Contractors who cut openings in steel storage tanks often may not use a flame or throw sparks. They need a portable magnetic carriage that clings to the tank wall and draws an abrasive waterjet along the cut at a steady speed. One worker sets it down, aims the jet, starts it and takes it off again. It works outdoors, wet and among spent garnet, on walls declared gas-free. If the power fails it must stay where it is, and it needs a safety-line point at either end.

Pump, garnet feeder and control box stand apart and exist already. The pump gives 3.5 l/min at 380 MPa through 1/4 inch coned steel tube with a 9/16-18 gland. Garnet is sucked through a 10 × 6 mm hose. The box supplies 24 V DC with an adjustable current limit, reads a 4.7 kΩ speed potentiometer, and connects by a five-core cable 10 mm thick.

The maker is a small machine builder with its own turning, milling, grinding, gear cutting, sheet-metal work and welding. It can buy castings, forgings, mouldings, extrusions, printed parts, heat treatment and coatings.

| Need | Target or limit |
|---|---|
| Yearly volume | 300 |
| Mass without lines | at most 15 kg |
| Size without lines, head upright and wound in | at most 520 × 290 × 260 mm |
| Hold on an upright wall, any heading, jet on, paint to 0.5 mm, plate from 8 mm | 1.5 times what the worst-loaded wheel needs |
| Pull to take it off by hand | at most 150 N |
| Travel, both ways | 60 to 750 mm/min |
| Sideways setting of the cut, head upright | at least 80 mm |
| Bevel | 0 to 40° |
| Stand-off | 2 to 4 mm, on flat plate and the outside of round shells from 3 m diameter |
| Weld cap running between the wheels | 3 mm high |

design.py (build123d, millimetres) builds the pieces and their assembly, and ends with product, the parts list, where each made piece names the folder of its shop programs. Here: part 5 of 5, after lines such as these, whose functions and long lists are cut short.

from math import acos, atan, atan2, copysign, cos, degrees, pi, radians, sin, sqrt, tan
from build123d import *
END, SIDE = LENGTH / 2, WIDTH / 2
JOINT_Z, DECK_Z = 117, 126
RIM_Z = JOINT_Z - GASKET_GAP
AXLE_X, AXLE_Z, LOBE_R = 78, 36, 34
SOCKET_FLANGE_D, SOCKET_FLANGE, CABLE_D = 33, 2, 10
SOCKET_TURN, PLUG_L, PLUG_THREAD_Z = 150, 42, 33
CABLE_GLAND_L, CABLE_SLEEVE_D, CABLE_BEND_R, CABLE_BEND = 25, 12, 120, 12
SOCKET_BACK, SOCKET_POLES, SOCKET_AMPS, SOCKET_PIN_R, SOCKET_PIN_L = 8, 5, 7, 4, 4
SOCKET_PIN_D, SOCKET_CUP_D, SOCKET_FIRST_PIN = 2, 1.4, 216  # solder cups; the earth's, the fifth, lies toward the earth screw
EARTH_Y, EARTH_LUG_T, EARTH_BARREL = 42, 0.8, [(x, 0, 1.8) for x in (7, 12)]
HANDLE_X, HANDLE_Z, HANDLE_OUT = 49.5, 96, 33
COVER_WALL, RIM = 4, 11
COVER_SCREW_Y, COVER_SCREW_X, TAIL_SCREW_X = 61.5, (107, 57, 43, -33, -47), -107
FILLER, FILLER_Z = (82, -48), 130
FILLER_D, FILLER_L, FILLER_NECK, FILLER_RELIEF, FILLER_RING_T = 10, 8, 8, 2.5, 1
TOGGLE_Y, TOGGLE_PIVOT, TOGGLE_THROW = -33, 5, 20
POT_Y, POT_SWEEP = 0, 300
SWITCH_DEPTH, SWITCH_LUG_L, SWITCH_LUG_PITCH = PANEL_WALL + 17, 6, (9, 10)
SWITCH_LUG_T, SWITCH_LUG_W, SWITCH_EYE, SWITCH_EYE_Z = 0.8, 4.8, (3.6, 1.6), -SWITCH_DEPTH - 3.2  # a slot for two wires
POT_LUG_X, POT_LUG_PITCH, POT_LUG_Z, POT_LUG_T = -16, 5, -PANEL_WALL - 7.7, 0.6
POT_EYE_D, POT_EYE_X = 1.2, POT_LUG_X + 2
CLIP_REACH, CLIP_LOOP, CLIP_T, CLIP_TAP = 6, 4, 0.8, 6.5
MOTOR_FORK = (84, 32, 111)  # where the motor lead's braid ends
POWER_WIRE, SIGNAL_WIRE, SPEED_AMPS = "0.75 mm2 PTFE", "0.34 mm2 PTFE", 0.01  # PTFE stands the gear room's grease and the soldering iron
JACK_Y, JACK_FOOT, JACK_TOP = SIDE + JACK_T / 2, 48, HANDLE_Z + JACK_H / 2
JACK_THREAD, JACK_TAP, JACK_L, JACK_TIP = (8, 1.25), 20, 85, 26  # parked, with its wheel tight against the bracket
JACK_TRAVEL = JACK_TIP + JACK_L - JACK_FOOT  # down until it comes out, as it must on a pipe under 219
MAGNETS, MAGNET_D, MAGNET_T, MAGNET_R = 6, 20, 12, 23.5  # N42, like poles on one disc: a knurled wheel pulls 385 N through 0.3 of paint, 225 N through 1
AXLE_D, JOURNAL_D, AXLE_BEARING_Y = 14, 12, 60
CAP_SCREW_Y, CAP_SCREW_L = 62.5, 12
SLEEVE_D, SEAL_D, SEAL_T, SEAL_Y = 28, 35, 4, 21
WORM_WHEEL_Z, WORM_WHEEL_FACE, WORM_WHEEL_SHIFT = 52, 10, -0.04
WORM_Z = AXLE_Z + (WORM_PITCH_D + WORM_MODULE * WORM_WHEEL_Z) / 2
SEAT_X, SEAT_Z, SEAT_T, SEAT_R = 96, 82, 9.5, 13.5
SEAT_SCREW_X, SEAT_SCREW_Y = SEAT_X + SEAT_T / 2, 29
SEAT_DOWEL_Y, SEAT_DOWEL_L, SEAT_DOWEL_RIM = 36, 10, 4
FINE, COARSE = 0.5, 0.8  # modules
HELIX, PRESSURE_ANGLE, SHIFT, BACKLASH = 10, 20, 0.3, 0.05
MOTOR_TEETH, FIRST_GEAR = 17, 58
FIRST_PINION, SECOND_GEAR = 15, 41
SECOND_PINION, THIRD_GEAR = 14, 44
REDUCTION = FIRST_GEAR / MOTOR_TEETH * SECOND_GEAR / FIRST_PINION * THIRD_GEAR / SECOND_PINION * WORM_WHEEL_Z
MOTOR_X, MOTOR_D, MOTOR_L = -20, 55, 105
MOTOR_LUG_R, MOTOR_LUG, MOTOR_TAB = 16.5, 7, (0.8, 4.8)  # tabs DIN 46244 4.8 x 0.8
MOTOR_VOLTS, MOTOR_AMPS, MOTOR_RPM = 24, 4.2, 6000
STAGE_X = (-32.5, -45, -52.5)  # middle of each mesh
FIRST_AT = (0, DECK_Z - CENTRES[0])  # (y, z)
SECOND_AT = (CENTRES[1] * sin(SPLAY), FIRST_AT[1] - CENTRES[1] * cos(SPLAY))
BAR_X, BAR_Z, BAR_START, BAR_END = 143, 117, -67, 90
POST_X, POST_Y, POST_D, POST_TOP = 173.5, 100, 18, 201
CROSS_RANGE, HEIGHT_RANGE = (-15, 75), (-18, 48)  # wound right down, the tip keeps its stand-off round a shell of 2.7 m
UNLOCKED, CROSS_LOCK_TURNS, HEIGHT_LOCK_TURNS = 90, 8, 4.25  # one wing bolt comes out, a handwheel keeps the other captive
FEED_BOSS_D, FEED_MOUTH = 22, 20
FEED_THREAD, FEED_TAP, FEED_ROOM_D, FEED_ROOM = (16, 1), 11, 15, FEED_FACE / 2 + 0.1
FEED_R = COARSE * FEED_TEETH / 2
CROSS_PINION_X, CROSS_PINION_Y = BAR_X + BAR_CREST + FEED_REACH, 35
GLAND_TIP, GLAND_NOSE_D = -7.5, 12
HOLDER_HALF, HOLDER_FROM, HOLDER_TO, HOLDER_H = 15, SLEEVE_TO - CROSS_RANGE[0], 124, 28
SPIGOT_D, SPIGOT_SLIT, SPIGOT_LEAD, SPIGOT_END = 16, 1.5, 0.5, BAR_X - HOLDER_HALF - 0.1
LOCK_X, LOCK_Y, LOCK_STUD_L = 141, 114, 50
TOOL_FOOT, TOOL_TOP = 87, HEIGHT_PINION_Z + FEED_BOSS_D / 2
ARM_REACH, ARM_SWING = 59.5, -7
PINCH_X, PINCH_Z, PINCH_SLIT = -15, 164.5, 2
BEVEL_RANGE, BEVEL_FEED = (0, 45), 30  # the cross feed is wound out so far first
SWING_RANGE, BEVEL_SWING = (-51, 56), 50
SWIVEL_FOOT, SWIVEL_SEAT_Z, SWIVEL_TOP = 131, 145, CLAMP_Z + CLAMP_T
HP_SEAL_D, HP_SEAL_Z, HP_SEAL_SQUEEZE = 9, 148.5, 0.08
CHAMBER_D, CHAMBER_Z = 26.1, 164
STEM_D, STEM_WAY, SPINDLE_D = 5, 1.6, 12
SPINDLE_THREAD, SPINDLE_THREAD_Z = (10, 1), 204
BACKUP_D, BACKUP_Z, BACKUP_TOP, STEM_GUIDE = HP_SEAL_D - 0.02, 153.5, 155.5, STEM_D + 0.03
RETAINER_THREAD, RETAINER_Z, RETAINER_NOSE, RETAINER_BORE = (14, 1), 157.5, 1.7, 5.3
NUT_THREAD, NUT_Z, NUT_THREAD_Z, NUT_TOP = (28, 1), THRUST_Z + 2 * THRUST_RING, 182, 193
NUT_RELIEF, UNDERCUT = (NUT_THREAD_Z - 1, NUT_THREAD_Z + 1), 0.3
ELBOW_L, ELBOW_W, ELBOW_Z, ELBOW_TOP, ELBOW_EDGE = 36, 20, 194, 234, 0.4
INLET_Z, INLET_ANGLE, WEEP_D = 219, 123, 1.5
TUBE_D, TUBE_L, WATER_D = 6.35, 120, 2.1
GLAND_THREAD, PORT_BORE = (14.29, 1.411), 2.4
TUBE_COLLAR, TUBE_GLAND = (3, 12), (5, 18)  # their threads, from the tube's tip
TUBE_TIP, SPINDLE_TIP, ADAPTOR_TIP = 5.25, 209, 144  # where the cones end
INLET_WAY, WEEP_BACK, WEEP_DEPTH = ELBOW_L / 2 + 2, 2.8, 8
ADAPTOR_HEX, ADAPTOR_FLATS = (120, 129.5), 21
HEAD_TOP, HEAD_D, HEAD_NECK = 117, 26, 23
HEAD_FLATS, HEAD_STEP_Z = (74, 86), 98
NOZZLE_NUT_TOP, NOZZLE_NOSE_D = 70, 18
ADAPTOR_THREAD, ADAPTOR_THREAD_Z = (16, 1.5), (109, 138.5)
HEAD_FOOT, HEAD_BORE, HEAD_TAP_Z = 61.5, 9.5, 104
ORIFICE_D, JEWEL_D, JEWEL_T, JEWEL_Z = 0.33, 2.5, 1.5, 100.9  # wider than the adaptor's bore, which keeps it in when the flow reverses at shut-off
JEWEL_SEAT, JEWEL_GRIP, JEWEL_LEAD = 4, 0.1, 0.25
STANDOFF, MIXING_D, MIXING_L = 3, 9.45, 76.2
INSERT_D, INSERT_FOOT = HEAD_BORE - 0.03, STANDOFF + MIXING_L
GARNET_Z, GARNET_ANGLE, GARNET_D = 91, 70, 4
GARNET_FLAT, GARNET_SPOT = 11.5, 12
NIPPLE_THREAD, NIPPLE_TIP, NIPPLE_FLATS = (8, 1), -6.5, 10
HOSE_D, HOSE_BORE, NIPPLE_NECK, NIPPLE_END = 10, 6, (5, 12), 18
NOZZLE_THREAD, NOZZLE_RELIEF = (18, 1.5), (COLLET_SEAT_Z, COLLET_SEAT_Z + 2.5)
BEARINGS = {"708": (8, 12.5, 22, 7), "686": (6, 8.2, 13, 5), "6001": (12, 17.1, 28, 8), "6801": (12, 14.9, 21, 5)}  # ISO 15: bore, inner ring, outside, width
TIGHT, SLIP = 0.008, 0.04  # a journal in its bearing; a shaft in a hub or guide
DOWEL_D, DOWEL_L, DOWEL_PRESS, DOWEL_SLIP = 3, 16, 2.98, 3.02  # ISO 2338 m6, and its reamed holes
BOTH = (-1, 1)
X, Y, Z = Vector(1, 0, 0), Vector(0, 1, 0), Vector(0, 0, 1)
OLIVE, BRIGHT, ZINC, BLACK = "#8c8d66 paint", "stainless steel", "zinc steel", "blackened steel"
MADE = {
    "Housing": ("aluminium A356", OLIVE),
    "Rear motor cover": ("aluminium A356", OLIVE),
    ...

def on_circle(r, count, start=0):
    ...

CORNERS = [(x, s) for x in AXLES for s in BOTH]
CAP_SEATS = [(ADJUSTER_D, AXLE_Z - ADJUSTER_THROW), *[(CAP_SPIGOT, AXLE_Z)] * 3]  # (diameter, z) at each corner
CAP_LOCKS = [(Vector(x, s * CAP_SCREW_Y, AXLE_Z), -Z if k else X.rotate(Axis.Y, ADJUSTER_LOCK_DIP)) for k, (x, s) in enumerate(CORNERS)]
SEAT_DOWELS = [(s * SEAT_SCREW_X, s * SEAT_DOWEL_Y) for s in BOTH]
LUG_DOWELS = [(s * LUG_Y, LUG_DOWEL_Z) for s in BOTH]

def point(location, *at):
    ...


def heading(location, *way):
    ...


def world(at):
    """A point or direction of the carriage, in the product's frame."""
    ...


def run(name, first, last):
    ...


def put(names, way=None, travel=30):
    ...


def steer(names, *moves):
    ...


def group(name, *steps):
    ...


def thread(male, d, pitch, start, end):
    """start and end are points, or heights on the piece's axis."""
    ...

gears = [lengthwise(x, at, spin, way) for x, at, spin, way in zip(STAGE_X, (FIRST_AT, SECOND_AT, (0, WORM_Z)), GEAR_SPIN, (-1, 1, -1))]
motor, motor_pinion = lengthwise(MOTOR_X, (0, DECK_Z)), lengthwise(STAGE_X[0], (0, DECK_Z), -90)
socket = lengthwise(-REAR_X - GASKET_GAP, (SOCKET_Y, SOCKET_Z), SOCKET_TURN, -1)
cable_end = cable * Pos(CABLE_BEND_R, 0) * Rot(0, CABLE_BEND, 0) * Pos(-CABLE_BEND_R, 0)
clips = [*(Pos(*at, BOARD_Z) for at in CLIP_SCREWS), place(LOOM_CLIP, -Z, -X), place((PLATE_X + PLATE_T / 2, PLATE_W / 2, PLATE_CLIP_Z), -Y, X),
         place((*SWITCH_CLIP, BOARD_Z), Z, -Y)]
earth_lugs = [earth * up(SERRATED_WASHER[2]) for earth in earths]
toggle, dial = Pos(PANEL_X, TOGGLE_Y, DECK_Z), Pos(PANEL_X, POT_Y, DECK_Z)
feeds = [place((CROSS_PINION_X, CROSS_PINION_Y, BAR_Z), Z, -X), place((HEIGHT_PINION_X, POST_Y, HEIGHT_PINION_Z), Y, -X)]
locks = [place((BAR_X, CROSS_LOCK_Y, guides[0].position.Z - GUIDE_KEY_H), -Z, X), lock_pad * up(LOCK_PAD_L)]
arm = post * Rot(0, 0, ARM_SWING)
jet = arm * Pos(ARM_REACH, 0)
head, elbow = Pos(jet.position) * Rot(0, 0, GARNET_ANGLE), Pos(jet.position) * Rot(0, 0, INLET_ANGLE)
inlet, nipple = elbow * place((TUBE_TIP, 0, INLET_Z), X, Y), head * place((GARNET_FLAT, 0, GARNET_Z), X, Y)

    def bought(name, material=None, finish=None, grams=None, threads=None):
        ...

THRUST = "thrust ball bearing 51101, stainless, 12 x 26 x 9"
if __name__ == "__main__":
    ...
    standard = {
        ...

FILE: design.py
        "Post circlip": {**bought("circlip DIN 471 18x1.2", "stainless spring steel 301", BRIGHT), "flexible": True},
        "Pinch screw": bought("ISO4762 M6x20", finish=BRIGHT),
        "Clamp plate screw": bought("ISO4762 M4x16", finish=BRIGHT),
        "Swivel seal": bought("high-pressure rod seal 5x9x5, 420 MPa", "UHMW-PE", "white plastic"),
        "Thrust bearing shaft ring": bought(THRUST, "stainless steel 440C", BRIGHT),
        "Thrust bearing housing ring": bought(THRUST, "stainless steel 440C", BRIGHT),
        "Swivel bearing inner": bought("BEARING 6801"),
        "Swivel bearing outer": bought("BEARING 6801"),
        "Pressure tube": bought("high-pressure tube 1/4 inch, coned and threaded, 420 MPa", "stainless steel 316", BRIGHT, threads=[thread(True, TUBE_D, 0.907, 15, 3)]),
        "Tube collar": bought("high-pressure collar 1/4-28 left hand", "stainless steel 316", BRIGHT, threads=[thread(False, TUBE_D, 0.907, 9, 0)]),
        "Tube gland": bought("high-pressure gland nut 9/16-18", "stainless steel 316", BRIGHT, threads=[thread(True, *GLAND_THREAD, *TUBE_GLAND[::-1])]),
        "Jewel": bought(f"sapphire orifice {ORIFICE_D}, {JEWEL_D} x {JEWEL_T}", "crystal sapphire", "#b0203a plastic"),
        "Chamber set screw": bought("ISO4026 M4x8", finish=BRIGHT),
        "Mixing tube": bought("carbide mixing tube 9.45 x 1.02 x 76.2", "tungsten carbide", "steel"),
    }

    # Threads by which made pieces are screwed together
    threads = {
        "Rear motor cover": [thread(False, FILLER_D, 1.5, (*FILLER, FILLER_Z), (*FILLER, DECK_Z - COVER_WALL))],
        "Filler plug": [thread(True, FILLER_D, 1.5, -FILLER_RELIEF, -FILLER_L)],
        **{name: [thread(False, *FEED_THREAD, *(tuple(point(feed, 0, 0, FEED_MOUTH - z)) for z in (0, FEED_TAP)))]
           for name, feed in zip(("Cross-feed seat", "Tool holder"), feeds)},
        "Jack bracket": [thread(False, *JACK_THREAD, (0, JACK_Y, JACK_FOOT), (0, JACK_Y, JACK_FOOT + JACK_TAP))],
        "Jack screw": [thread(True, *JACK_THREAD, JACK_FOOT, JACK_TIP + JACK_L)],
        "Pinion gland": [thread(True, *FEED_THREAD, 0, GLAND_TIP)],
        "Bar holder": [thread(False, 8, 1.25, (LOCK_X, LOCK_Y, BAR_Z - SPIGOT_SLIT / 2), (LOCK_X, LOCK_Y, BAR_Z - HOLDER_H / 2))],
        "Swivel body": [thread(False, *NUT_THREAD, SWIVEL_TOP, NUT_RELIEF[1]), thread(False, *RETAINER_THREAD, CHAMBER_Z, RETAINER_Z),
                        thread(False, *ADAPTOR_THREAD, SWIVEL_FOOT, ADAPTOR_TIP - WEEP_BACK)],
        "Seal retainer": [thread(True, *RETAINER_THREAD, CHAMBER_Z, RETAINER_Z + RETAINER_NOSE)],
        "Swivel spindle": [thread(True, *SPINDLE_THREAD, NUT_TOP, SPINDLE_THREAD_Z)],
        "Swivel nut": [thread(True, *NUT_THREAD, SWIVEL_TOP, NUT_THREAD_Z)],
        "Elbow": [thread(False, *SPINDLE_THREAD, ELBOW_Z, SPINDLE_TIP - WEEP_BACK),
                  thread(False, *GLAND_THREAD, (ELBOW_L / 2, 0, INLET_Z), (TUBE_TIP + WEEP_BACK, 0, INLET_Z))],
        "Inlet adaptor": [thread(True, *ADAPTOR_THREAD, *ends) for ends in zip(ADAPTOR_HEX, ADAPTOR_THREAD_Z)],
        "Head body": [thread(False, *ADAPTOR_THREAD, HEAD_TOP, HEAD_TAP_Z), thread(True, *NOZZLE_THREAD, HEAD_FLATS[0], HEAD_FOOT),
                      thread(False, *NIPPLE_THREAD, (GARNET_FLAT, 0, GARNET_Z), (HEAD_BORE / 2, 0, GARNET_Z))],
        "Garnet nipple": [thread(True, *NIPPLE_THREAD, 0, NIPPLE_TIP)],
        "Nozzle nut": [thread(False, *NOZZLE_THREAD, NOZZLE_NUT_TOP, NOZZLE_RELIEF[1])],
    }
    made = {name: {"folder": name.lower().replace(" ", "_").replace("-", "_"), "material": material, "finish": finish}
            for name, (material, finish) in MADE.items()}
    for name, own in threads.items():
        made[name]["threads"] = own
    made["Collet"]["flexible"] = True

    def axle_body(n):
        """The copies that turn with axle 1 or 2."""
        counts = {"Axle": 1, "Axle key": 3, "Worm wheel": 1, "Axle sleeve": 2, "Magnet holder": 2, "Magnet": 2 * MAGNETS, "Pole disc": 4, "Pole screw": 12,
                  "Sleeve O-ring": 2, "Hub O-ring": 2, "Hub washer": 2, "Axle circlip": 2, "Axle bearing inner": 2}
        return [copy for name, count in counts.items() for copy in run(name, (n - 1) * count + 1, n * count)]

    def wheel_steps(n, out):
        return [
            put(f"Axle seal-{n}", out, 55), put(f"Axle sleeve-{n}", out, 65), put(f"Sleeve O-ring-{n}", out, 50),
            group(f"wheel {n}", put(f"Magnet holder-{n}"), put(f"Pole disc-{2 * n}", -out), put(run("Pole screw", 6 * n - 2, 6 * n), -out),
                  put(run("Magnet", MAGNETS * (n - 1) + 1, MAGNETS * n), out), put(f"Pole disc-{2 * n - 1}", out), put(run("Pole screw", 6 * n - 5, 6 * n - 3), out)),
            steer([f"@wheel {n}"], out, Z * -80)]

    caps = ["Tracking adjuster-1", *run("Axle cap", 1, 3)]

    def cap_steps(n, out):
        """A sleeve through the empty seat of the gland presses on the bearing's inner ring, against the axle's other end."""
        return [
            put(f"Hub O-ring-{n}", out), put(f"Hub washer-{n}", out), put(f"Axle circlip-{n}", out),
            group(f"cap {n}", put(caps[n - 1]), put([f"Axle bearing inner-{n}", f"Axle bearing outer-{n}"], -out), put(f"Bearing circlip-{n}", -out)),
            put(f"@cap {n}", out), put(f"Cap set screw-{n}", CAP_LOCKS[n - 1][1])]

    def shaft_steps(n, name):
        """Each bearing is pressed on by its inner ring, against the shaft's other end; the outer rings slide into plate and bridge."""
        return group(f"{name.lower()} shaft", put(f"{name} pinion shaft-1"), put(f"{name} gear-1", X), put(f"Gear pin-{n}", heading(gears[n - 1], 1, 0, 0)),
                     *[put([f"Reducer bearing inner-{k}", f"Reducer bearing outer-{k}"], way) for k, way in ((2 * n - 1, X), (2 * n, -X))])

    def joint(name, kind, on, at, axis, **more):
        return {"name": name, "type": kind, "on": on, "moves": name, "at": world(at), "axis": world(axis), **more}

    def line(d, finish, *stations):
        return {"d": d, "finish": finish, "through": [[body, world(at), world(way)] for body, at, way in stations]}

    def terminal(on, by, at, out, **more):
        return {"on": on, "by": by, "at": world(at), "out": world(out), **more}

    def soldered(on, pins, out):
        """Numbered cups, lugs or tags."""
        middle = sum(map(Vector, pins.values()), Vector()) / len(pins)
        return terminal(on, "solder", middle, out, pins={str(n): world(at) for n, at in pins.items()})

    def header(ref):
        return {"board": "Suppression board-1", "ref": ref}

    def earthed(n):
        lug, screw = earth_lugs[n - 1], f"Earth screw-{n}"
        return terminal(screw, "ring M4", point(lug, *EARTH_BARREL[1]), heading(lug, 1, 0, 0), drawn=f"Earth lug-{n}", after=screw)

    def open_end(at, out):
        return {"by": "open", "at": world(at), "out": world(out)}

    def hold(at, along, **how):
        return {**how, "at": world(at), "along": world(along)}

    def clipped(n):
        return hold(point(clips[n - 1], 0, CLIP_REACH, -CLIP_LOOP / 2 - CLIP_T), heading(clips[n - 1], 1, 0, 0), by=f"Lead clip-{n}", after=f"Lead clip screw-{n}")

    def via(*stations, **more):
        """Ends and holds, with the free lengths between them and the points by which the fitter leads the wires."""
        return {"via": [world(station) if isinstance(station, (tuple, list)) else station for station in stations], **more}

    def switch_link(net, colour, first, second, rise):
        """One of the two straight links that cross between the switch's outer lugs."""
        start, end = (Vector(lugs[n]) + Z * rise for n in (first, second))
        way = (end - start).normalized()
        return {"name": f"Switch link {first}-{second}", "after": "Reversing switch-1",
                "ends": {"rear": soldered("Reversing switch-1", {first: start}, way), "front": soldered("Reversing switch-1", {second: end}, -way)},
                "runs": [via("rear", round((end - start).length - 2, 1), "front", dressed=True)],
                "wires": [[net, f"rear.{first}", f"front.{second}", f"{POWER_WIRE} {colour}", MOTOR_AMPS]]}

    def bevel_setting(angle):
        """Bevel, swing and the height at which the tip keeps its stand-off; the swivel turns back, so that the water line keeps its heading."""
        inward, drop = ARM_REACH * sin(radians(BEVEL_SWING - ARM_SWING)), BAR_Z - STANDOFF
        height = drop - (drop - inward * sin(radians(angle))) / cos(radians(angle))
        return {"bevel": angle, "swing": BEVEL_SWING, "swivel": BEVEL_SWING, "height": round(height, 1)}

    FEED_RATIO = 180 / (pi * FEED_R)  # degrees of handwheel a mm
    weld_bevel = bevel_setting(35)
    cups = {n: point(socket, *at, -SOCKET_BACK - SOCKET_PIN_L) for n, at in enumerate(on_circle(SOCKET_PIN_R, SOCKET_POLES, SOCKET_FIRST_PIN), 1)}
    # Lugs 1 to 3 and 4 to 6 are the switch's poles, from the rear; tag 1 is the potentiometer's slow end, and tag 2 its wiper.
    lugs = dict(enumerate((point(toggle, i * SWITCH_LUG_PITCH[0], -j * SWITCH_LUG_PITCH[1] / 2, SWITCH_EYE_Z) for j in BOTH for i in (-1, 0, 1)), 1))
    commons = {n: (*lugs[n][:2], DECK_Z - SWITCH_DEPTH - SWITCH_LUG_L) for n in (2, 5)}
    tags = {n: point(dial, POT_EYE_X, (2 - n) * POT_LUG_PITCH, POT_LUG_Z - POT_LUG_T / 2) for n in (1, 2, 3)}
    brushes = {s: point(motor, s * MOTOR_LUG_R, -MOTOR_TAB[1] / 2, MOTOR_L + MOTOR_LUG / 2) for s in BOTH}
    lean = Z.rotate(Axis.Y, TOGGLE_THROW)
    tip, mouth = (world(point(jet, 0, 0, STANDOFF + z)) for z in (0, 1))

    product = {
        "name": "Portable magnetic waterjet cutting carriage",
        "yearly": 300,
        "pieces": {**made, **standard},
        "bodies": {
            "carriage": ["Housing-1"],
            "front axle": axle_body(1),
            "rear axle": axle_body(2),
            "worm shaft": ["Worm shaft-1", "Third gear-1", "Gear pin-3", *run("Worm", 1, 2), *run("Worm pin", 1, 2), *run("Worm bearing inner", 1, 2)],
            "second shaft": ["Second pinion shaft-1", "Second gear-1", "Gear pin-2", *run("Reducer bearing inner", 3, 4)],
            "first shaft": ["First pinion shaft-1", "First gear-1", "Gear pin-1", *run("Reducer bearing inner", 1, 2)],
            "rotor": ["Motor shaft-1", "Motor pinion-1", "Motor pinion pin-1"],
            "jack": ["Jack screw-1", "Jack wheel-1", "Jack wheel pin-1"],
            "toggle": ["Switch lever-1"],
            "speed knob": ["Potentiometer shaft-1", "Speed knob-1", "Knob set screw-1"],
            "cross handwheel": ["Feed pinion-1", "Handwheel-1", "Handwheel pin-1"],
            "cross feed": ["Cross bar-1", "Bar holder-1", "Bar pin-1", "Lock stud-1", "Lock collar-1", "Lock nut-1"],
            "bevel": ["Tool holder-1", "Bevel stop pin-1", "Spigot washer-1", "Post guide screw-1", "Guide key-2", "Pinion gland-2", "Handwheel spring washer-2", "Lock pad-1",
                      "Post bush-1", "Post wiper-1", "Post oiler-1", "Pinion bush-1"],
            "height handwheel": ["Feed pinion-2", "Handwheel-2", "Handwheel pin-2"],
            "cross lock": ["Wing bolt-1"],
            "height lock": ["Wing bolt-2"],
            "height": ["Height post-1", "Post circlip-1"],
            "swing": ["Head bracket-1", "Pinch screw-1", "Clamp plate-1", *run("Clamp plate screw", 1, 4), "Swivel body-1", "Swivel seal-1", "Back-up ring-1",
                      "Seal retainer-1", "Thrust bearing housing ring-1", "Swivel nut-1", "Swivel bearing outer-1", "Inlet adaptor-1", "Head body-1", "Orifice mount-1",
                      "Jewel-1", "Jewel ring-1", "Chamber insert-1", "Chamber set screw-1", "Garnet nipple-1", "Mixing tube-1", "Collet-1",
                      "Nozzle nut-1", "Splash disc-1"],
            "swivel": ["Swivel spindle-1", "Thrust bearing shaft ring-1", "Swivel bearing inner-1", "Elbow-1", "Pressure tube-1", "Tube collar-1", "Tube gland-1"]},
        "joins": [
            *[[copy, "Handle bar-1", "weld"] for copy in run("Handle post", 1, 2)],  # TIG, then polished
            *[[copy, "Motor holder-1", "glue"] for copy in run("Seam seal", 1, 2)],
            ["Warning label-1", "Rear motor cover-1", "glue"], ["Rating label-1", "Motor holder-1", "glue"], ["Magnet warning label-1", "Housing-1", "glue"],
            *[[copy, "Housing-1", "press"] for copy in run("Cover dowel", 1, 2) + run("Bearing seat dowel", 1, 2) + run("Axle seal", 1, 4)],
            *[[f"Magnet-{n + 1}", f"Magnet holder-{n // MAGNETS + 1}", "glue"] for n in range(4 * MAGNETS)],
            *[[f"Copper gland-{n}", cap, "press"] for n, cap in enumerate(caps, 1)],
            *[[f"Axle bearing inner-{n}", f"Axle-{(n + 1) // 2}", "press"] for n in range(1, 5)],
            *[[copy, "Worm shaft-1", "press"] for copy in run("Worm pin", 1, 2) + run("Worm bearing inner", 1, 2) + ["Gear pin-3"]],
            *[[copy, "First pinion shaft-1", "press"] for copy in run("Reducer bearing inner", 1, 2) + ["Gear pin-1"]],
            *[[copy, "Second pinion shaft-1", "press"] for copy in run("Reducer bearing inner", 3, 4) + ["Gear pin-2"]],
            *[[copy, "Gear plate-1", "press"] for copy in run("Pillar", 1, 3)],
            *[[copy, "Motor holder-1", "press"] for copy in run("Gear plate dowel", 1, 2)],
            *[[f"Handwheel pin-{n}", f"Feed pinion-{n}", "press"] for n in (1, 2)],
            ["Motor pinion pin-1", "Motor shaft-1", "press"], ["Jack wheel pin-1", "Jack screw-1", "press"], ["Breather membrane-1", "Filler plug-1", "press"],
            ["Panel sealant-1", "Reducer cover-1", "glue"], ["Panel sealant-1", "Control panel-1", "glue"], ["Cable sleeve-1", "Cable gland-1", "glue"],
            ["Post bush-1", "Tool holder-1", "glue"], ["Post wiper-1", "Tool holder-1", "glue"], ["Pinion bush-1", "Tool holder-1", "press"], ["Post oiler-1", "Tool holder-1", "press"],
            ["Bar pin-1", "Bar holder-1", "press"], ["Bevel stop pin-1", "Tool holder-1", "press"],
            ["Swivel bearing outer-1", "Swivel nut-1", "press"], ["Swivel bearing inner-1", "Swivel spindle-1", "press"],
            ["Thrust bearing shaft ring-1", "Swivel spindle-1", "press"], ["Jewel-1", "Jewel ring-1", "press"], ["Jewel ring-1", "Orifice mount-1", "press"],
            ["Collet-1", "Mixing tube-1", "clamp"], ["Splash disc-1", "Mixing tube-1", "press"]],
        "joints": [
            joint("rear axle", "hinge", "carriage", (-AXLE_X, 0, AXLE_Z), Y),
            joint("front axle", "hinge", "carriage", (AXLE_X, 0, AXLE_Z), Y),
            joint("worm shaft", "hinge", "carriage", (0, 0, WORM_Z), X),
            joint("second shaft", "hinge", "carriage", (STAGE_X[1], *SECOND_AT), X),
            joint("first shaft", "hinge", "carriage", (STAGE_X[1], *FIRST_AT), X),
            joint("rotor", "hinge", "carriage", (MOTOR_X, 0, DECK_Z), X),
            joint("jack", "screw", "carriage", (0, JACK_Y, JACK_FOOT), -Z, pitch=JACK_THREAD[1], range=[0, 360 * JACK_TRAVEL / JACK_THREAD[1]], comes_out=True, lifted=True),
            joint("toggle", "hinge", "carriage", point(toggle, 0, 0, TOGGLE_PIVOT), Y, range=[-2 * TOGGLE_THROW, 0], holds_by=["Reversing switch-1", "Switch lever-1"]),
            joint("speed knob", "hinge", "carriage", dial.position, -Z, range=[-POT_SWEEP / 2, POT_SWEEP / 2], holds_by=["Potentiometer-1", "Potentiometer shaft-1"]),
            joint("cross lock", "screw", "carriage", locks[0].position, -Z, pitch=1, range=[0, 360 * CROSS_LOCK_TURNS], comes_out=True),
            joint("cross feed", "slide", "carriage", (BAR_X, CROSS_PINION_Y, BAR_Z), Y, range=CROSS_RANGE, after={"cross lock": UNLOCKED}, holds_by=["Guide key-1", "Cross bar-1"]),
            joint("cross handwheel", "hinge", "carriage", feeds[0].position, -Z),
            # The lock nut is slackened to set the bevel, and the pinch screw to swing the bracket; their turns are left out
            joint("bevel", "hinge", "cross feed", (BAR_X, POST_Y, BAR_Z), X, range=BEVEL_RANGE, after={"cross lock": UNLOCKED, "cross feed": BEVEL_FEED},
                  holds_by=["Bar holder-1", "Tool holder-1"]),
            joint("height lock", "screw", "bevel", locks[1].position, Y, pitch=1, range=[0, 360 * HEIGHT_LOCK_TURNS]),
            joint("height", "slide", "bevel", (POST_X, POST_Y, BAR_Z), Z, range=HEIGHT_RANGE, after={"height lock": UNLOCKED}, holds_by=["Lock pad-1", "Height post-1"]),
            joint("height handwheel", "hinge", "bevel", feeds[1].position, Y),
            joint("swing", "hinge", "height", (POST_X, POST_Y, PINCH_Z), -Z, range=SWING_RANGE, holds_by=["Head bracket-1", "Height post-1"]),
            joint("swivel", "hinge", "swing", point(jet, 0, 0, NUT_Z), Z)],
        "stops": [
            {"joint": "jack", "at": 0, "between": ["Jack wheel-1", "Jack bracket-1"]},
            {"joint": "cross feed", "at": CROSS_RANGE[0], "between": ["Bar holder-1", "Cross-feed seat-1"]},
            {"joint": "cross feed", "at": CROSS_RANGE[1], "between": ["Cross bar-1", "Guide key-1"]},
            {"joint": "height lock", "at": 360 * HEIGHT_LOCK_TURNS, "between": ["Wing bolt-2", "Handwheel-2"]},
            *[{"joint": "height", "at": end, "between": ["Height post-1", "Guide key-2"]} for end in HEIGHT_RANGE],
            *[{"joint": "bevel", "at": end, "between": ["Bevel stop pin-1", "Bar holder-1"]} for end in BEVEL_RANGE],
            {"joint": "swing", "at": SWING_RANGE[0], "between": ["Head body-1", "Handwheel-2"]},
            {"joint": "swing", "at": SWING_RANGE[1], "between": ["Head bracket-1", "Handwheel-1"]}],
        # Listed from each axis back to its source: it is the rotor and the handwheels that drive, and the worms lock themselves
        "couples": [
            {"follows": "worm shaft", "drive": "rear axle", "ratio": -WORM_WHEEL_Z, "between": ["Worm-2", "Worm wheel-2"]},
            {"follows": "front axle", "drive": "worm shaft", "ratio": -1 / WORM_WHEEL_Z, "between": ["Worm wheel-1", "Worm-1"]},
            {"follows": "second shaft", "drive": "worm shaft", "ratio": -THIRD_GEAR / SECOND_PINION, "between": ["Second pinion shaft-1", "Third gear-1"]},
            {"follows": "first shaft", "drive": "second shaft", "ratio": -SECOND_GEAR / FIRST_PINION, "between": ["First pinion shaft-1", "Second gear-1"]},
            {"follows": "rotor", "drive": "first shaft", "ratio": -FIRST_GEAR / MOTOR_TEETH, "between": ["Motor pinion-1", "First gear-1"]},
            {"follows": "cross handwheel", "drive": "cross feed", "ratio": FEED_RATIO, "between": ["Feed pinion-1", "Cross bar-1"]},
            {"follows": "height handwheel", "drive": "height", "ratio": FEED_RATIO, "between": ["Feed pinion-2", "Height post-1"]}],
        "rolls": {"along": world(X), "wheels": [["front axle", *run("Pole disc", 1, 4)], ["rear axle", *run("Pole disc", 5, 8)]], "driven_by": "rear axle"},
        # Motor and gearing could give 55 N m at an efficiency of 0.33; the ratings are the worm wheels', and the control box's current limit holds a jam to their peak.
        # Climbing a wall asks 4.9 N m; the knurled wheels slip at 18 when wet, and hold beyond the peak when dry.
        "drives": [{"joint": "rear axle", "by": ["Motor case-1", "Motor shaft-1"], "rated": 12, "peak": 24, "speed": round(MOTOR_RPM * 6 / REDUCTION, 1), "brake": False}],
        # It carries nothing but its head and the hanging lines.
        "tools": [{"on": "Mixing tube-1", "at": tip, "payload_kg": 1}],
        # Supplies, from units that stand apart:
        #   24 V DC from the control box (mains switch, fuse, transformer, thyristor board with its current limit set to 2 A) by 10 m of cable to the plug.
        #   Water at 380 MPa, 3.1 l/min from the pump and its valve, by 1/4 inch steel tube to the elbow.
        #   Garnet, 0.35 kg/min from the feeder, sucked through hose 10 x 6 to the nipple.
        "cables": [line(TUBE_D, BRIGHT, ("swivel", point(inlet, 0, 0, TUBE_L), heading(inlet, 0, 0, 1)), ("carriage", (13, 464, INLET_Z), (-0.4, 0.9, 0)))],

        # Armature: pins 1 and 2, J1, J3, reversing switch, J3, filter, J2, motor. Wires and contacts bear the motor's full current, twice the box's limit.
        # Speed: pins 3 and 4, J1, J4, potentiometer. Earth: pin 5, housing; from there bearing seat, J1, board, reducer cover.
        "harnesses": [
            # Both are soldered to the socket on the bench, with a shrink sleeve on each cup; plug and lugs pass the socket's hole
            {"name": "Earth lead", "after": "Socket-1",
             "ends": {"socket": soldered("Socket-1", {5: cups[5]}, X), "earth": earthed(1)},
             "runs": [via("socket", 36, (-90, 40, 97), (-82, 42, 90), "earth")],
             "wires": [["EARTH", "socket.5", "earth.1", f"{POWER_WIRE} green-yellow"]]},
            # The loop over the wheel well lets the reducer cover stand on its far edge while it is plugged
            {"name": "Socket loom", "after": "Socket-1",
             "ends": {"socket": soldered("Socket-1", {n: cups[n] for n in (1, 2, 3, 4)}, X), "bond": earthed(2), "J1": header("J1")},
             "holds": {"clip": clipped(3)},
             "runs": [via("socket", 20, "clip"), via("bond", 20, (-94, 29, 92), "clip"),
                      via("clip", 72, (-72, 41, 86), (-75, 54, 83), (-88, 56, 84), "J1", cover="ties")],
             "wires": [["ARM_P", "socket.1", "J1.1", f"{POWER_WIRE} red", MOTOR_AMPS], ["ARM_N", "socket.2", "J1.2", f"{POWER_WIRE} blue", MOTOR_AMPS],
                       ["SPEED_A", "socket.3", "J1.3", f"{SIGNAL_WIRE} white", SPEED_AMPS], ["SPEED_B", "socket.4", "J1.4", f"{SIGNAL_WIRE} grey", SPEED_AMPS],
                       ["EARTH", "bond.1", "J1.5", f"{POWER_WIRE} green-yellow"]]},
            # A twisted pair in braid along the far wall, outside the reducer's pillars, with locking flags; its slack hangs beside the gear bridge
            {"name": "Motor lead", "after": "Seam seal-2",
             "ends": {"J2": header("J2"), **{name: terminal("Motor case-1", "flag 4.8", brushes[s], -Z) for name, s in (("A", 1), ("B", -1))}},
             "holds": {"plate": clipped(4), "rear": clipped(1), "front": clipped(2), "fork": hold(MOTOR_FORK, X - Y)},
             "runs": [via("J2", 68, (-63, 50, 87), (-48, 50, 85), "plate", 35, "rear", 30, "front", 51, "fork", cover="braid"),
                      via("fork", 23, (89, 20, 112), "A"), via("fork", 56, (92, 10, 110), (90, -10, 111), "B")],
             "wires": [["MOTOR_A", "J2.1", "A.1", f"{POWER_WIRE} red", MOTOR_AMPS], ["MOTOR_B", "J2.2", "B.1", f"{POWER_WIRE} black", MOTOR_AMPS]]},
            # Switch and potentiometer come to the cover with their leads soldered on
            switch_link("IN_A", "orange", 1, 6, 1), switch_link("IN_B", "violet", 4, 3, -1),
            {"name": "Switch lead", "after": "Board screw-1",
             "ends": {"J3": header("J3"), "commons": soldered("Reversing switch-1", commons, -Z), "rear": soldered("Reversing switch-1", {n: lugs[n] for n in (1, 4)}, -X)},
             "holds": {"clip": clipped(5)},
             "runs": [via("J3", 26, (-100, -4, 110), "clip"), via("clip", 27, (-98, -31, 106), "rear"), via("clip", 47, (-96, -31, 102), (-88, -33, 91), "commons")],
             "wires": [["ARM_P", "J3.1", "commons.2", f"{POWER_WIRE} red", MOTOR_AMPS], ["IN_A", "J3.2", "rear.1", f"{POWER_WIRE} orange", MOTOR_AMPS],
                       ["ARM_N", "J3.3", "commons.5", f"{POWER_WIRE} blue", MOTOR_AMPS], ["IN_B", "J3.4", "rear.4", f"{POWER_WIRE} violet", MOTOR_AMPS]]},
            {"name": "Speed lead", "after": "Board screw-1",
             "ends": {"J4": header("J4"), "tags": soldered("Potentiometer-1", tags, -Z)},
             "runs": [via("J4", 35, (-92, 10, 96), "tags", cover="twisted")],
             "wires": [[net, f"J4.{n}", f"tags.{n}", f"{SIGNAL_WIRE} {colour}", SPEED_AMPS]
                       for n, net, colour in ((1, "SPEED_A", "white"), (2, "SPEED_A", "brown"), (3, "SPEED_B", "grey"))]},
            # Sleeve and gland are threaded on before the plug is soldered; the gland takes the pull of the hanging cable. Only its first length is drawn
            {"name": "Supply cable", "after": "@supply cable",
             "ends": {"plug": terminal("Socket-1", "GX20 5", point(socket, 0, 0, PLUG_THREAD_Z), -X, drawn="Plug-1", amps=SOCKET_AMPS, fitted_in_place=True),
                      "box": open_end((-430, 141, 93), (1, -0.75, 0.05))},
             "holds": {"gland": hold(point(socket, 0, 0, PLUG_L + CABLE_GLAND_L / 2), X, by="Cable gland-1"),
                       "sleeve": hold(point(cable_end, 0, 0, -2), heading(cable_end, 0, 0, 1), by="Cable sleeve-1")},
             "runs": [via("plug", 21.5, "gland", 35.6, "sleeve", 251, (-300, 66, 98), "box")],
             "cables": [{"kind": "5x1 PUR cable H07BQ-F, 10 m to the control box", "d": CABLE_D, "from": "plug", "to": "box",
                         "cores": [["ARM_P", "1", "1", "brown", MOTOR_AMPS], ["ARM_N", "2", "2", "blue", MOTOR_AMPS], ["SPEED_A", "3", "3", "black", SPEED_AMPS],
                                   ["SPEED_B", "4", "4", "grey", SPEED_AMPS], ["EARTH", "5", "5", "green-yellow", 0]]}]},
            # It hangs free, and follows every setting of the head. It has no clamp: a blocked mixing tube blows it off its barb before water reaches the feeder.
            {"name": "Garnet hose", "after": "@water line",
             "ends": {"head": terminal("Garnet nipple-1", "fitting", point(nipple, 0, 0, NIPPLE_NECK[0]), heading(nipple, 0, 0, 1)),
                      "feeder": open_end((-455, 248, 238), (1, -0.35, 0.1))},
             "runs": [via("head", 955, (250, 155, 108), (229, 174, 150), (185, 190, 210), (100, 220, 270), (-45, 210, 305), (-250, 180, 290), "feeder")],
             "cables": [{"kind": "red PU hose 10x6, 10 m to the feeder", "d": HOSE_D, "from": "head", "to": "feeder"}]}],
        "order": [
            put("Housing-1"), put(run("Handle seat", 1, 2), -Y),
            group("handle", put("Handle bar-1"), put(run("Handle post", 1, 2), Y)), put("@handle", -Y), put(run("Handle screw", 1, 2), Y),
            put(run("Worm wheel", 1, 2), Z, 115),
            *[step for n, (_, s) in enumerate(CORNERS, 1) for step in wheel_steps(n, Y * s)],
            *[step for n in (1, 2) for step in (group(f"axle {n}", put(f"Axle-{n}"), put(run("Axle key", 3 * n - 2, 3 * n), Z)), put(f"@axle {n}", -Y, 150))],
            *[step for n, (_, s) in enumerate(CORNERS, 1) for step in cap_steps(n, Y * s)],
            *[put(f"Copper gland-{n}", Y * s) for n, (_, s) in enumerate(CORNERS, 1)],
            group("worms", put("Worm shaft-1"), put("Third gear-1", -X, 65), put("Gear pin-3", heading(gears[2], 1, 0, 0)), put("Worm-1", X, 45), put("Worm-2", -X, 45),
                  put(run("Worm pin", 1, 2), Z), put(["Worm bearing inner-1", "Worm bearing outer-1"], X), put(["Worm bearing inner-2", "Worm bearing outer-2"], -X),
                  put("Front bearing seat-1", X), put("Rear bearing seat-1", -X), put("Bearing gland-1", -X)),
            put(run("Bearing seat dowel", 1, 2), Z, 50), put("@worms", Z, 70), put(run("Bearing seat screw", 1, 4), Z, 50),
            group("end play", put("End-play screw-1"), put("End-play nut-1", X)), put("@end play", -X),
            put("Socket cap-1", -X), put("Strap washer-1", -X), put("Strap screw-1", -X),
            put("Socket gasket-1", -X), put("Socket-1", -X), put(run("Socket screw", 1, 3), -X),
            *[put(run(name, 1, 2), Z, 45) for name in ("Serrated washer", "Earth lug", "Earth washer", "Earth screw")],
            put("Lead clip-3", Z, 40), put("Lead clip screw-3", Z, 40),
            shaft_steps(1, "First"), shaft_steps(2, "Second"),
            group("motor", put(["Motor case-1", "Motor shaft-1"]), put("Motor pinion-1", -X), put("Motor pinion pin-1", Z)),  # with the hub on a vee block
            group("gear plate", put("Gear plate-1"), put(run("Pillar", 1, 3), -X), put("@motor", X), put(run("Motor screw", 1, 4), -X)),
            group("drive", put("Motor holder-1"), put(run("Gear plate dowel", 1, 2), -X), put("@gear plate", -X, 135), put(run("Gear plate screw", 1, 2), -X, 50),
                  {**put("@first shaft", -X, 40), "lead": -pi * FINE * FIRST_GEAR / sin(radians(HELIX)), "at": world((0, *FIRST_AT))},
                  steer(["@second shaft"], X * -8, Z * -45),
                  put("Gear bridge-1", -X), put(run("Bridge screw", 1, 3), -X), put("Rating label-1", Z), put("Seam seal-1", X, 50), put("Seam seal-2", -X),
                  put(run("Lead clip", 1, 2), -Z), put(run("Lead clip screw", 1, 2), -Z), put("Lead clip-4", Y), put("Lead clip screw-4", Y)),
            # The dowels go into the housing first, and the drive comes straight down on them as its gears roll into mesh
            put("Cover gasket-1", Z), put(run("Holder shim", 1, 4), Z), steer(["@drive"], (0, 3, 4), Z * 60), put(run("Cover dowel", 1, 2), Z), put(run("Cover screw", 5, 8), Z),
            steer(["Rear motor cover-1"], X, Z * 50), put(run("Cover screw", 1, 4), Z), put("Warning label-1", Z),
            group("filler", put("Filler plug-1"), put("Breather membrane-1", -Z), put("Filler sealing ring-1", -Z)), put("@filler", Z),
            group("controls", put("Reducer cover-1"), put("Control panel-1", Z), {"put": ["Panel sealant-1"], "in_place": "poured"},
                  put(["Switch O-ring-1", "Potentiometer O-ring-1"], -Z),
                  steer(["Reversing switch-1", "Switch lever-1"], Z * -15.2, lean * -25),
                  put(["Potentiometer-1", "Potentiometer shaft-1"], -Z, 40),
                  steer(["Switch nut-1"], Z * 11.2, lean * 25), put("Potentiometer nut-1", Z), put("Speed knob-1", Z), put("Knob set screw-1", Y, 15),
                  put("Suppression board-1", -Z), put(run("Board screw", 1, 2), -Z), put("Lead clip-5", -Z), put("Lead clip screw-5", -Z)),
            # J1 and J2 are plugged while the cover stands open; their slack is laid toward the far wall as it comes down.
            steer(["@controls"], X * -0.5, Z * 50), put(run("Cover screw", 9, 10) + run("Tail screw", 1, 2), Z),
            *[step for n in (1, 2) for step in (group(f"dust cover {n}", put(f"Dust cover-{n}"), put(f"Dust cover O-ring-{n}", Y, 10)), put(f"@dust cover {n}", -Y, 15))],
            put(run("Dust cover screw", 1, 6), -Y), put("Magnet warning label-1", -X), put("Eye bolt-1", -X), put("Eye bolt-2", X),
            put("Jack bracket-1", Y), put(run("Shield spacer", 1, 2), Y), put("Splash shield-1", Z, 170),
            put(run("Shield side washer", 1, 2), Y), put(run("Shield side screw", 1, 2), Y, 55),
            group("jack", put("Jack screw-1"), put("Jack wheel-1", -Z), put("Jack wheel pin-1", Y)), put("@jack", -Z, 110),
            put(run("Shield front washer", 1, 2), X), put(run("Shield front screw", 1, 2), X),
            put("Cross-feed seat-1", X), put(run("Cross-feed screw", 1, 4), X),
            group("bar", put("Bar holder-1"), put("Cross bar-1", -Y), put("Bar pin-1", Z), put("Lock stud-1", Z, 35), put("Lock collar-1", Z), put("Lock nut-1", Z),
                  group("tool holder", put("Tool holder-1"), put("Bevel stop pin-1", -X, 45), put("Post bush-1", -Z, 50),
                        put("Pinion bush-1", Y, 40), put("Post oiler-1", Y)), put("@tool holder", X, 35),
                  group("post", put("Height post-1"), put("Post wiper-1", Z, 80), put("Post circlip-1", Z, 60), put("Guide key-2", -X)), put("@post", Z, 105),
                  put("Spigot washer-1", -X), put("Post guide screw-1", -X, 45), put("Guide key-1", -Z)),
            put("@bar", Y, 135), put("Bar guide screw-1", -Z, 14),
            put("Wing bolt-1", -Z, 12), put("Lock pad-1", Y), put("Wing bolt-2", Y),
            *[step for n, feed in enumerate(feeds, 1) for step in (
                *(put(f"{name}-{n}", heading(feed, 0, 0, 1), 45) for name in ("Feed pinion", "Pinion gland", "Handwheel spring washer", "Handwheel")),
                put(f"Handwheel pin-{n}", heading(feed, 0, 1, 0), 20))],
            put("Head bracket-1", Z, 60), put("Pinch screw-1", heading(arm, 0, 1, 0)),
            # The spindle stands with its collar on a sleeve, and one flat ring presses both rings of the upper bearing home.
            group("spindle", put("Swivel spindle-1"), put(["Thrust bearing shaft ring-1", "Thrust bearing housing ring-1"], Z, 50), put("Swivel nut-1", Z, 40),
                  put(["Swivel bearing inner-1", "Swivel bearing outer-1"], Z)),
            # The swivel is built in the vice, by its hexagon. The elbow is tightened to 15 N m against a pin through the weep hole into the spindle's collar.
            group("swivel", put("Swivel body-1"), put("Swivel seal-1", Z, 45), put("Back-up ring-1", Z, 40), put("Seal retainer-1", Z, 40), put("@spindle", Z, 50),
                  put("Clamp plate-1", Z, 40), put("Elbow-1", Z), put("Inlet adaptor-1", -Z)),
            put("@swivel", Z, 85), put(run("Clamp plate screw", 1, 4), Z, 70),
            group("jewel", put("Jewel ring-1"), put("Jewel-1", -Z)), group("orifice", put("Orifice mount-1"), put("@jewel", Z)),
            group("head", put("Head body-1"), put("@orifice", Z), put("Chamber insert-1", -Z, 45), put("Chamber set screw-1", heading(head, 0, 1, 0)),
                  put("Garnet nipple-1", heading(nipple, 0, 0, 1)), put("Mixing tube-1", -Z), put("Collet-1", -Z, 70), put("Nozzle nut-1", -Z, 75)),
            # The head is screwed on; the swivel's body is then turned under the slack clamp plate until the garnet port faces the hose
            put("@head", -Z), put("Splash disc-1", -Z, 55),
            group("water line", put("Pressure tube-1"), put("Tube gland-1", heading(inlet, 0, 0, -1)), put("Tube collar-1", heading(inlet, 0, 0, -1))),
            put("@water line", heading(inlet, 0, 0, 1)),
            group("supply cable", put("Plug-1"), put("Cable gland-1", -X), put("Cable sleeve-1", -X)), put("@supply cable", -X)],
        "show": [
            {"move": {"rear axle": 200}, "seconds": 2, "steady": True},
            {"move": {"toggle": -TOGGLE_THROW, "cross lock": UNLOCKED, "height lock": UNLOCKED}, "seconds": 0.3},
            {"move": {"height": 30, "cross feed": 50}, "seconds": 1},
            {"move": {**weld_bevel, "height": 30}, "seconds": 0.9},
            {"move": weld_bevel, "seconds": 0.5},
            {"move": {"toggle": -2 * TOGGLE_THROW, "speed knob": 60, "cross lock": 0, "height lock": 0}, "seconds": 0.4},
            {"move": {"rear axle": 0}, "seconds": 1.5, "steady": True}],
        "tolerances": {
            "Housing": {"general": "ISO 2768-mK", "datums": [[0, COVER_SCREW_Y, RIM_Z], [0, SIDE, HANDLE_Z]],
                        "features": [*[{"at": [x, s * CAP_SCREW_Y, z], "d": d, "size": "H7", "position": 0.05} for (x, s), (d, z) in zip(CORNERS, CAP_SEATS)],
                                     *[{"at": [x, s * (SEAL_Y + 1), AXLE_Z], "d": SEAL_D, "size": "H8"} for x, s in CORNERS],
                                     *[{"at": [*at, SEAT_Z - 2], "d": DOWEL_PRESS, "position": 0.05} for at in SEAT_DOWELS],
                                     *[{"at": [s * SEAT_X, SEAT_SCREW_Y, SEAT_Z], "place": 0.03} for s in BOTH]]},
            # With the housing's, these set the centres of the worms and of the third gear.
            **{name: {"datums": [[SEAT_DOWEL_Y, SEAT_Z - WORM_Z, 1]], "features": [{"at": [0, 0, 2], "d": BEARINGS["708"][2], "size": "H7", "position": 0.04}]}
               for name in ("Front bearing seat", "Rear bearing seat")},
            "Motor holder": {"datums": [[0, COVER_SCREW_Y, JOINT_Z]], "features": [{"at": [MOTOR_X + 2, *at], "d": DOWEL_PRESS, "position": 0.06} for at in LUG_DOWELS]},
            "Gear plate": {"features": [{"at": [*at, 2], "d": BEARINGS["686"][2], "size": "H7", "position": 0.04} for at in (FIRST_AT, SECOND_AT)]},
            **{name: {"features": [{"at": [0, 0, AXLE_BEARING_Y - SIDE + 2], "d": BEARINGS["6001"][2], "size": "H7"}]}
               for name in ("Axle cap", "Tracking adjuster")},
            "Post bush": {"features": [{"at": [0, 0, TOOL_FOOT], "d": POST_D, "size": "H7"}]},
            "Swivel body": {"features": [{"at": [0, 0, BACKUP_Z], "d": HP_SEAL_D, "size": "H7", "position": 0.03, "ra": 0.8}]},
            "Orifice mount": {"features": [{"at": [0, 0, JEWEL_Z + 1], "d": JEWEL_SEAT, "position": 0.02}]},
            "Swivel spindle": {"features": [{"at": [STEM_D / 2, 0, BACKUP_Z], "size": "h6", "ra": 0.4}]},
            "Head body": {"features": [{"at": [0, 0, INSERT_FOOT], "d": HEAD_BORE, "size": "H7"}]},
            "Swivel nut": {"features": [{"at": [0, 0, NUT_TOP - 2], "d": BEARINGS["6801"][2] - TIGHT, "size": "JS7"}]}},
        "spec": {
            "grams": 12000,
            "volts": MOTOR_VOLTS, "watts": 100, "use": "outdoor, wet",
            "mates": [["Elbow-1", "9/16-18"], ["Head body-1", "M8x1"], ["Axle-1", "keyed shaft 14"], ["Magnet holder-1", "keyed hub 14"],
                      ["Axle-1", "shaft seat 6001"], ["Axle cap-1", "housing seat 6001"]],
            "loads": [{"on": "Mixing tube-1", "newtons": 54, "way": [0, 0, 1], "at": tip}, {"joint": "rear axle", "newton_metres": 11},
                      {"on": "Handle bar-1", "newtons": 590, "way": world((0, 0.53, 0.85)), "at": world((0, -SIDE - HANDLE_OUT, HANDLE_Z))},  # peels it off bare steel without the jack
                      *[{"in": copy, "bar": 3800} for copy in ("Elbow-1", "Swivel spindle-1", "Inlet adaptor-1")]],
            "flows": [{"of": "water", "bar": 3800, "in": world(point(inlet, 0, 0, TUBE_L - 2)), "out": mouth, "bore": 0.3},
                      # Air carries the garnet from the hose's end through the chamber and the mixing tube.
                      {"of": "air", "bar": 0, "in": world(point(nipple, 0, 0, 3)), "out": mouth, "bore": 1}]},
    }
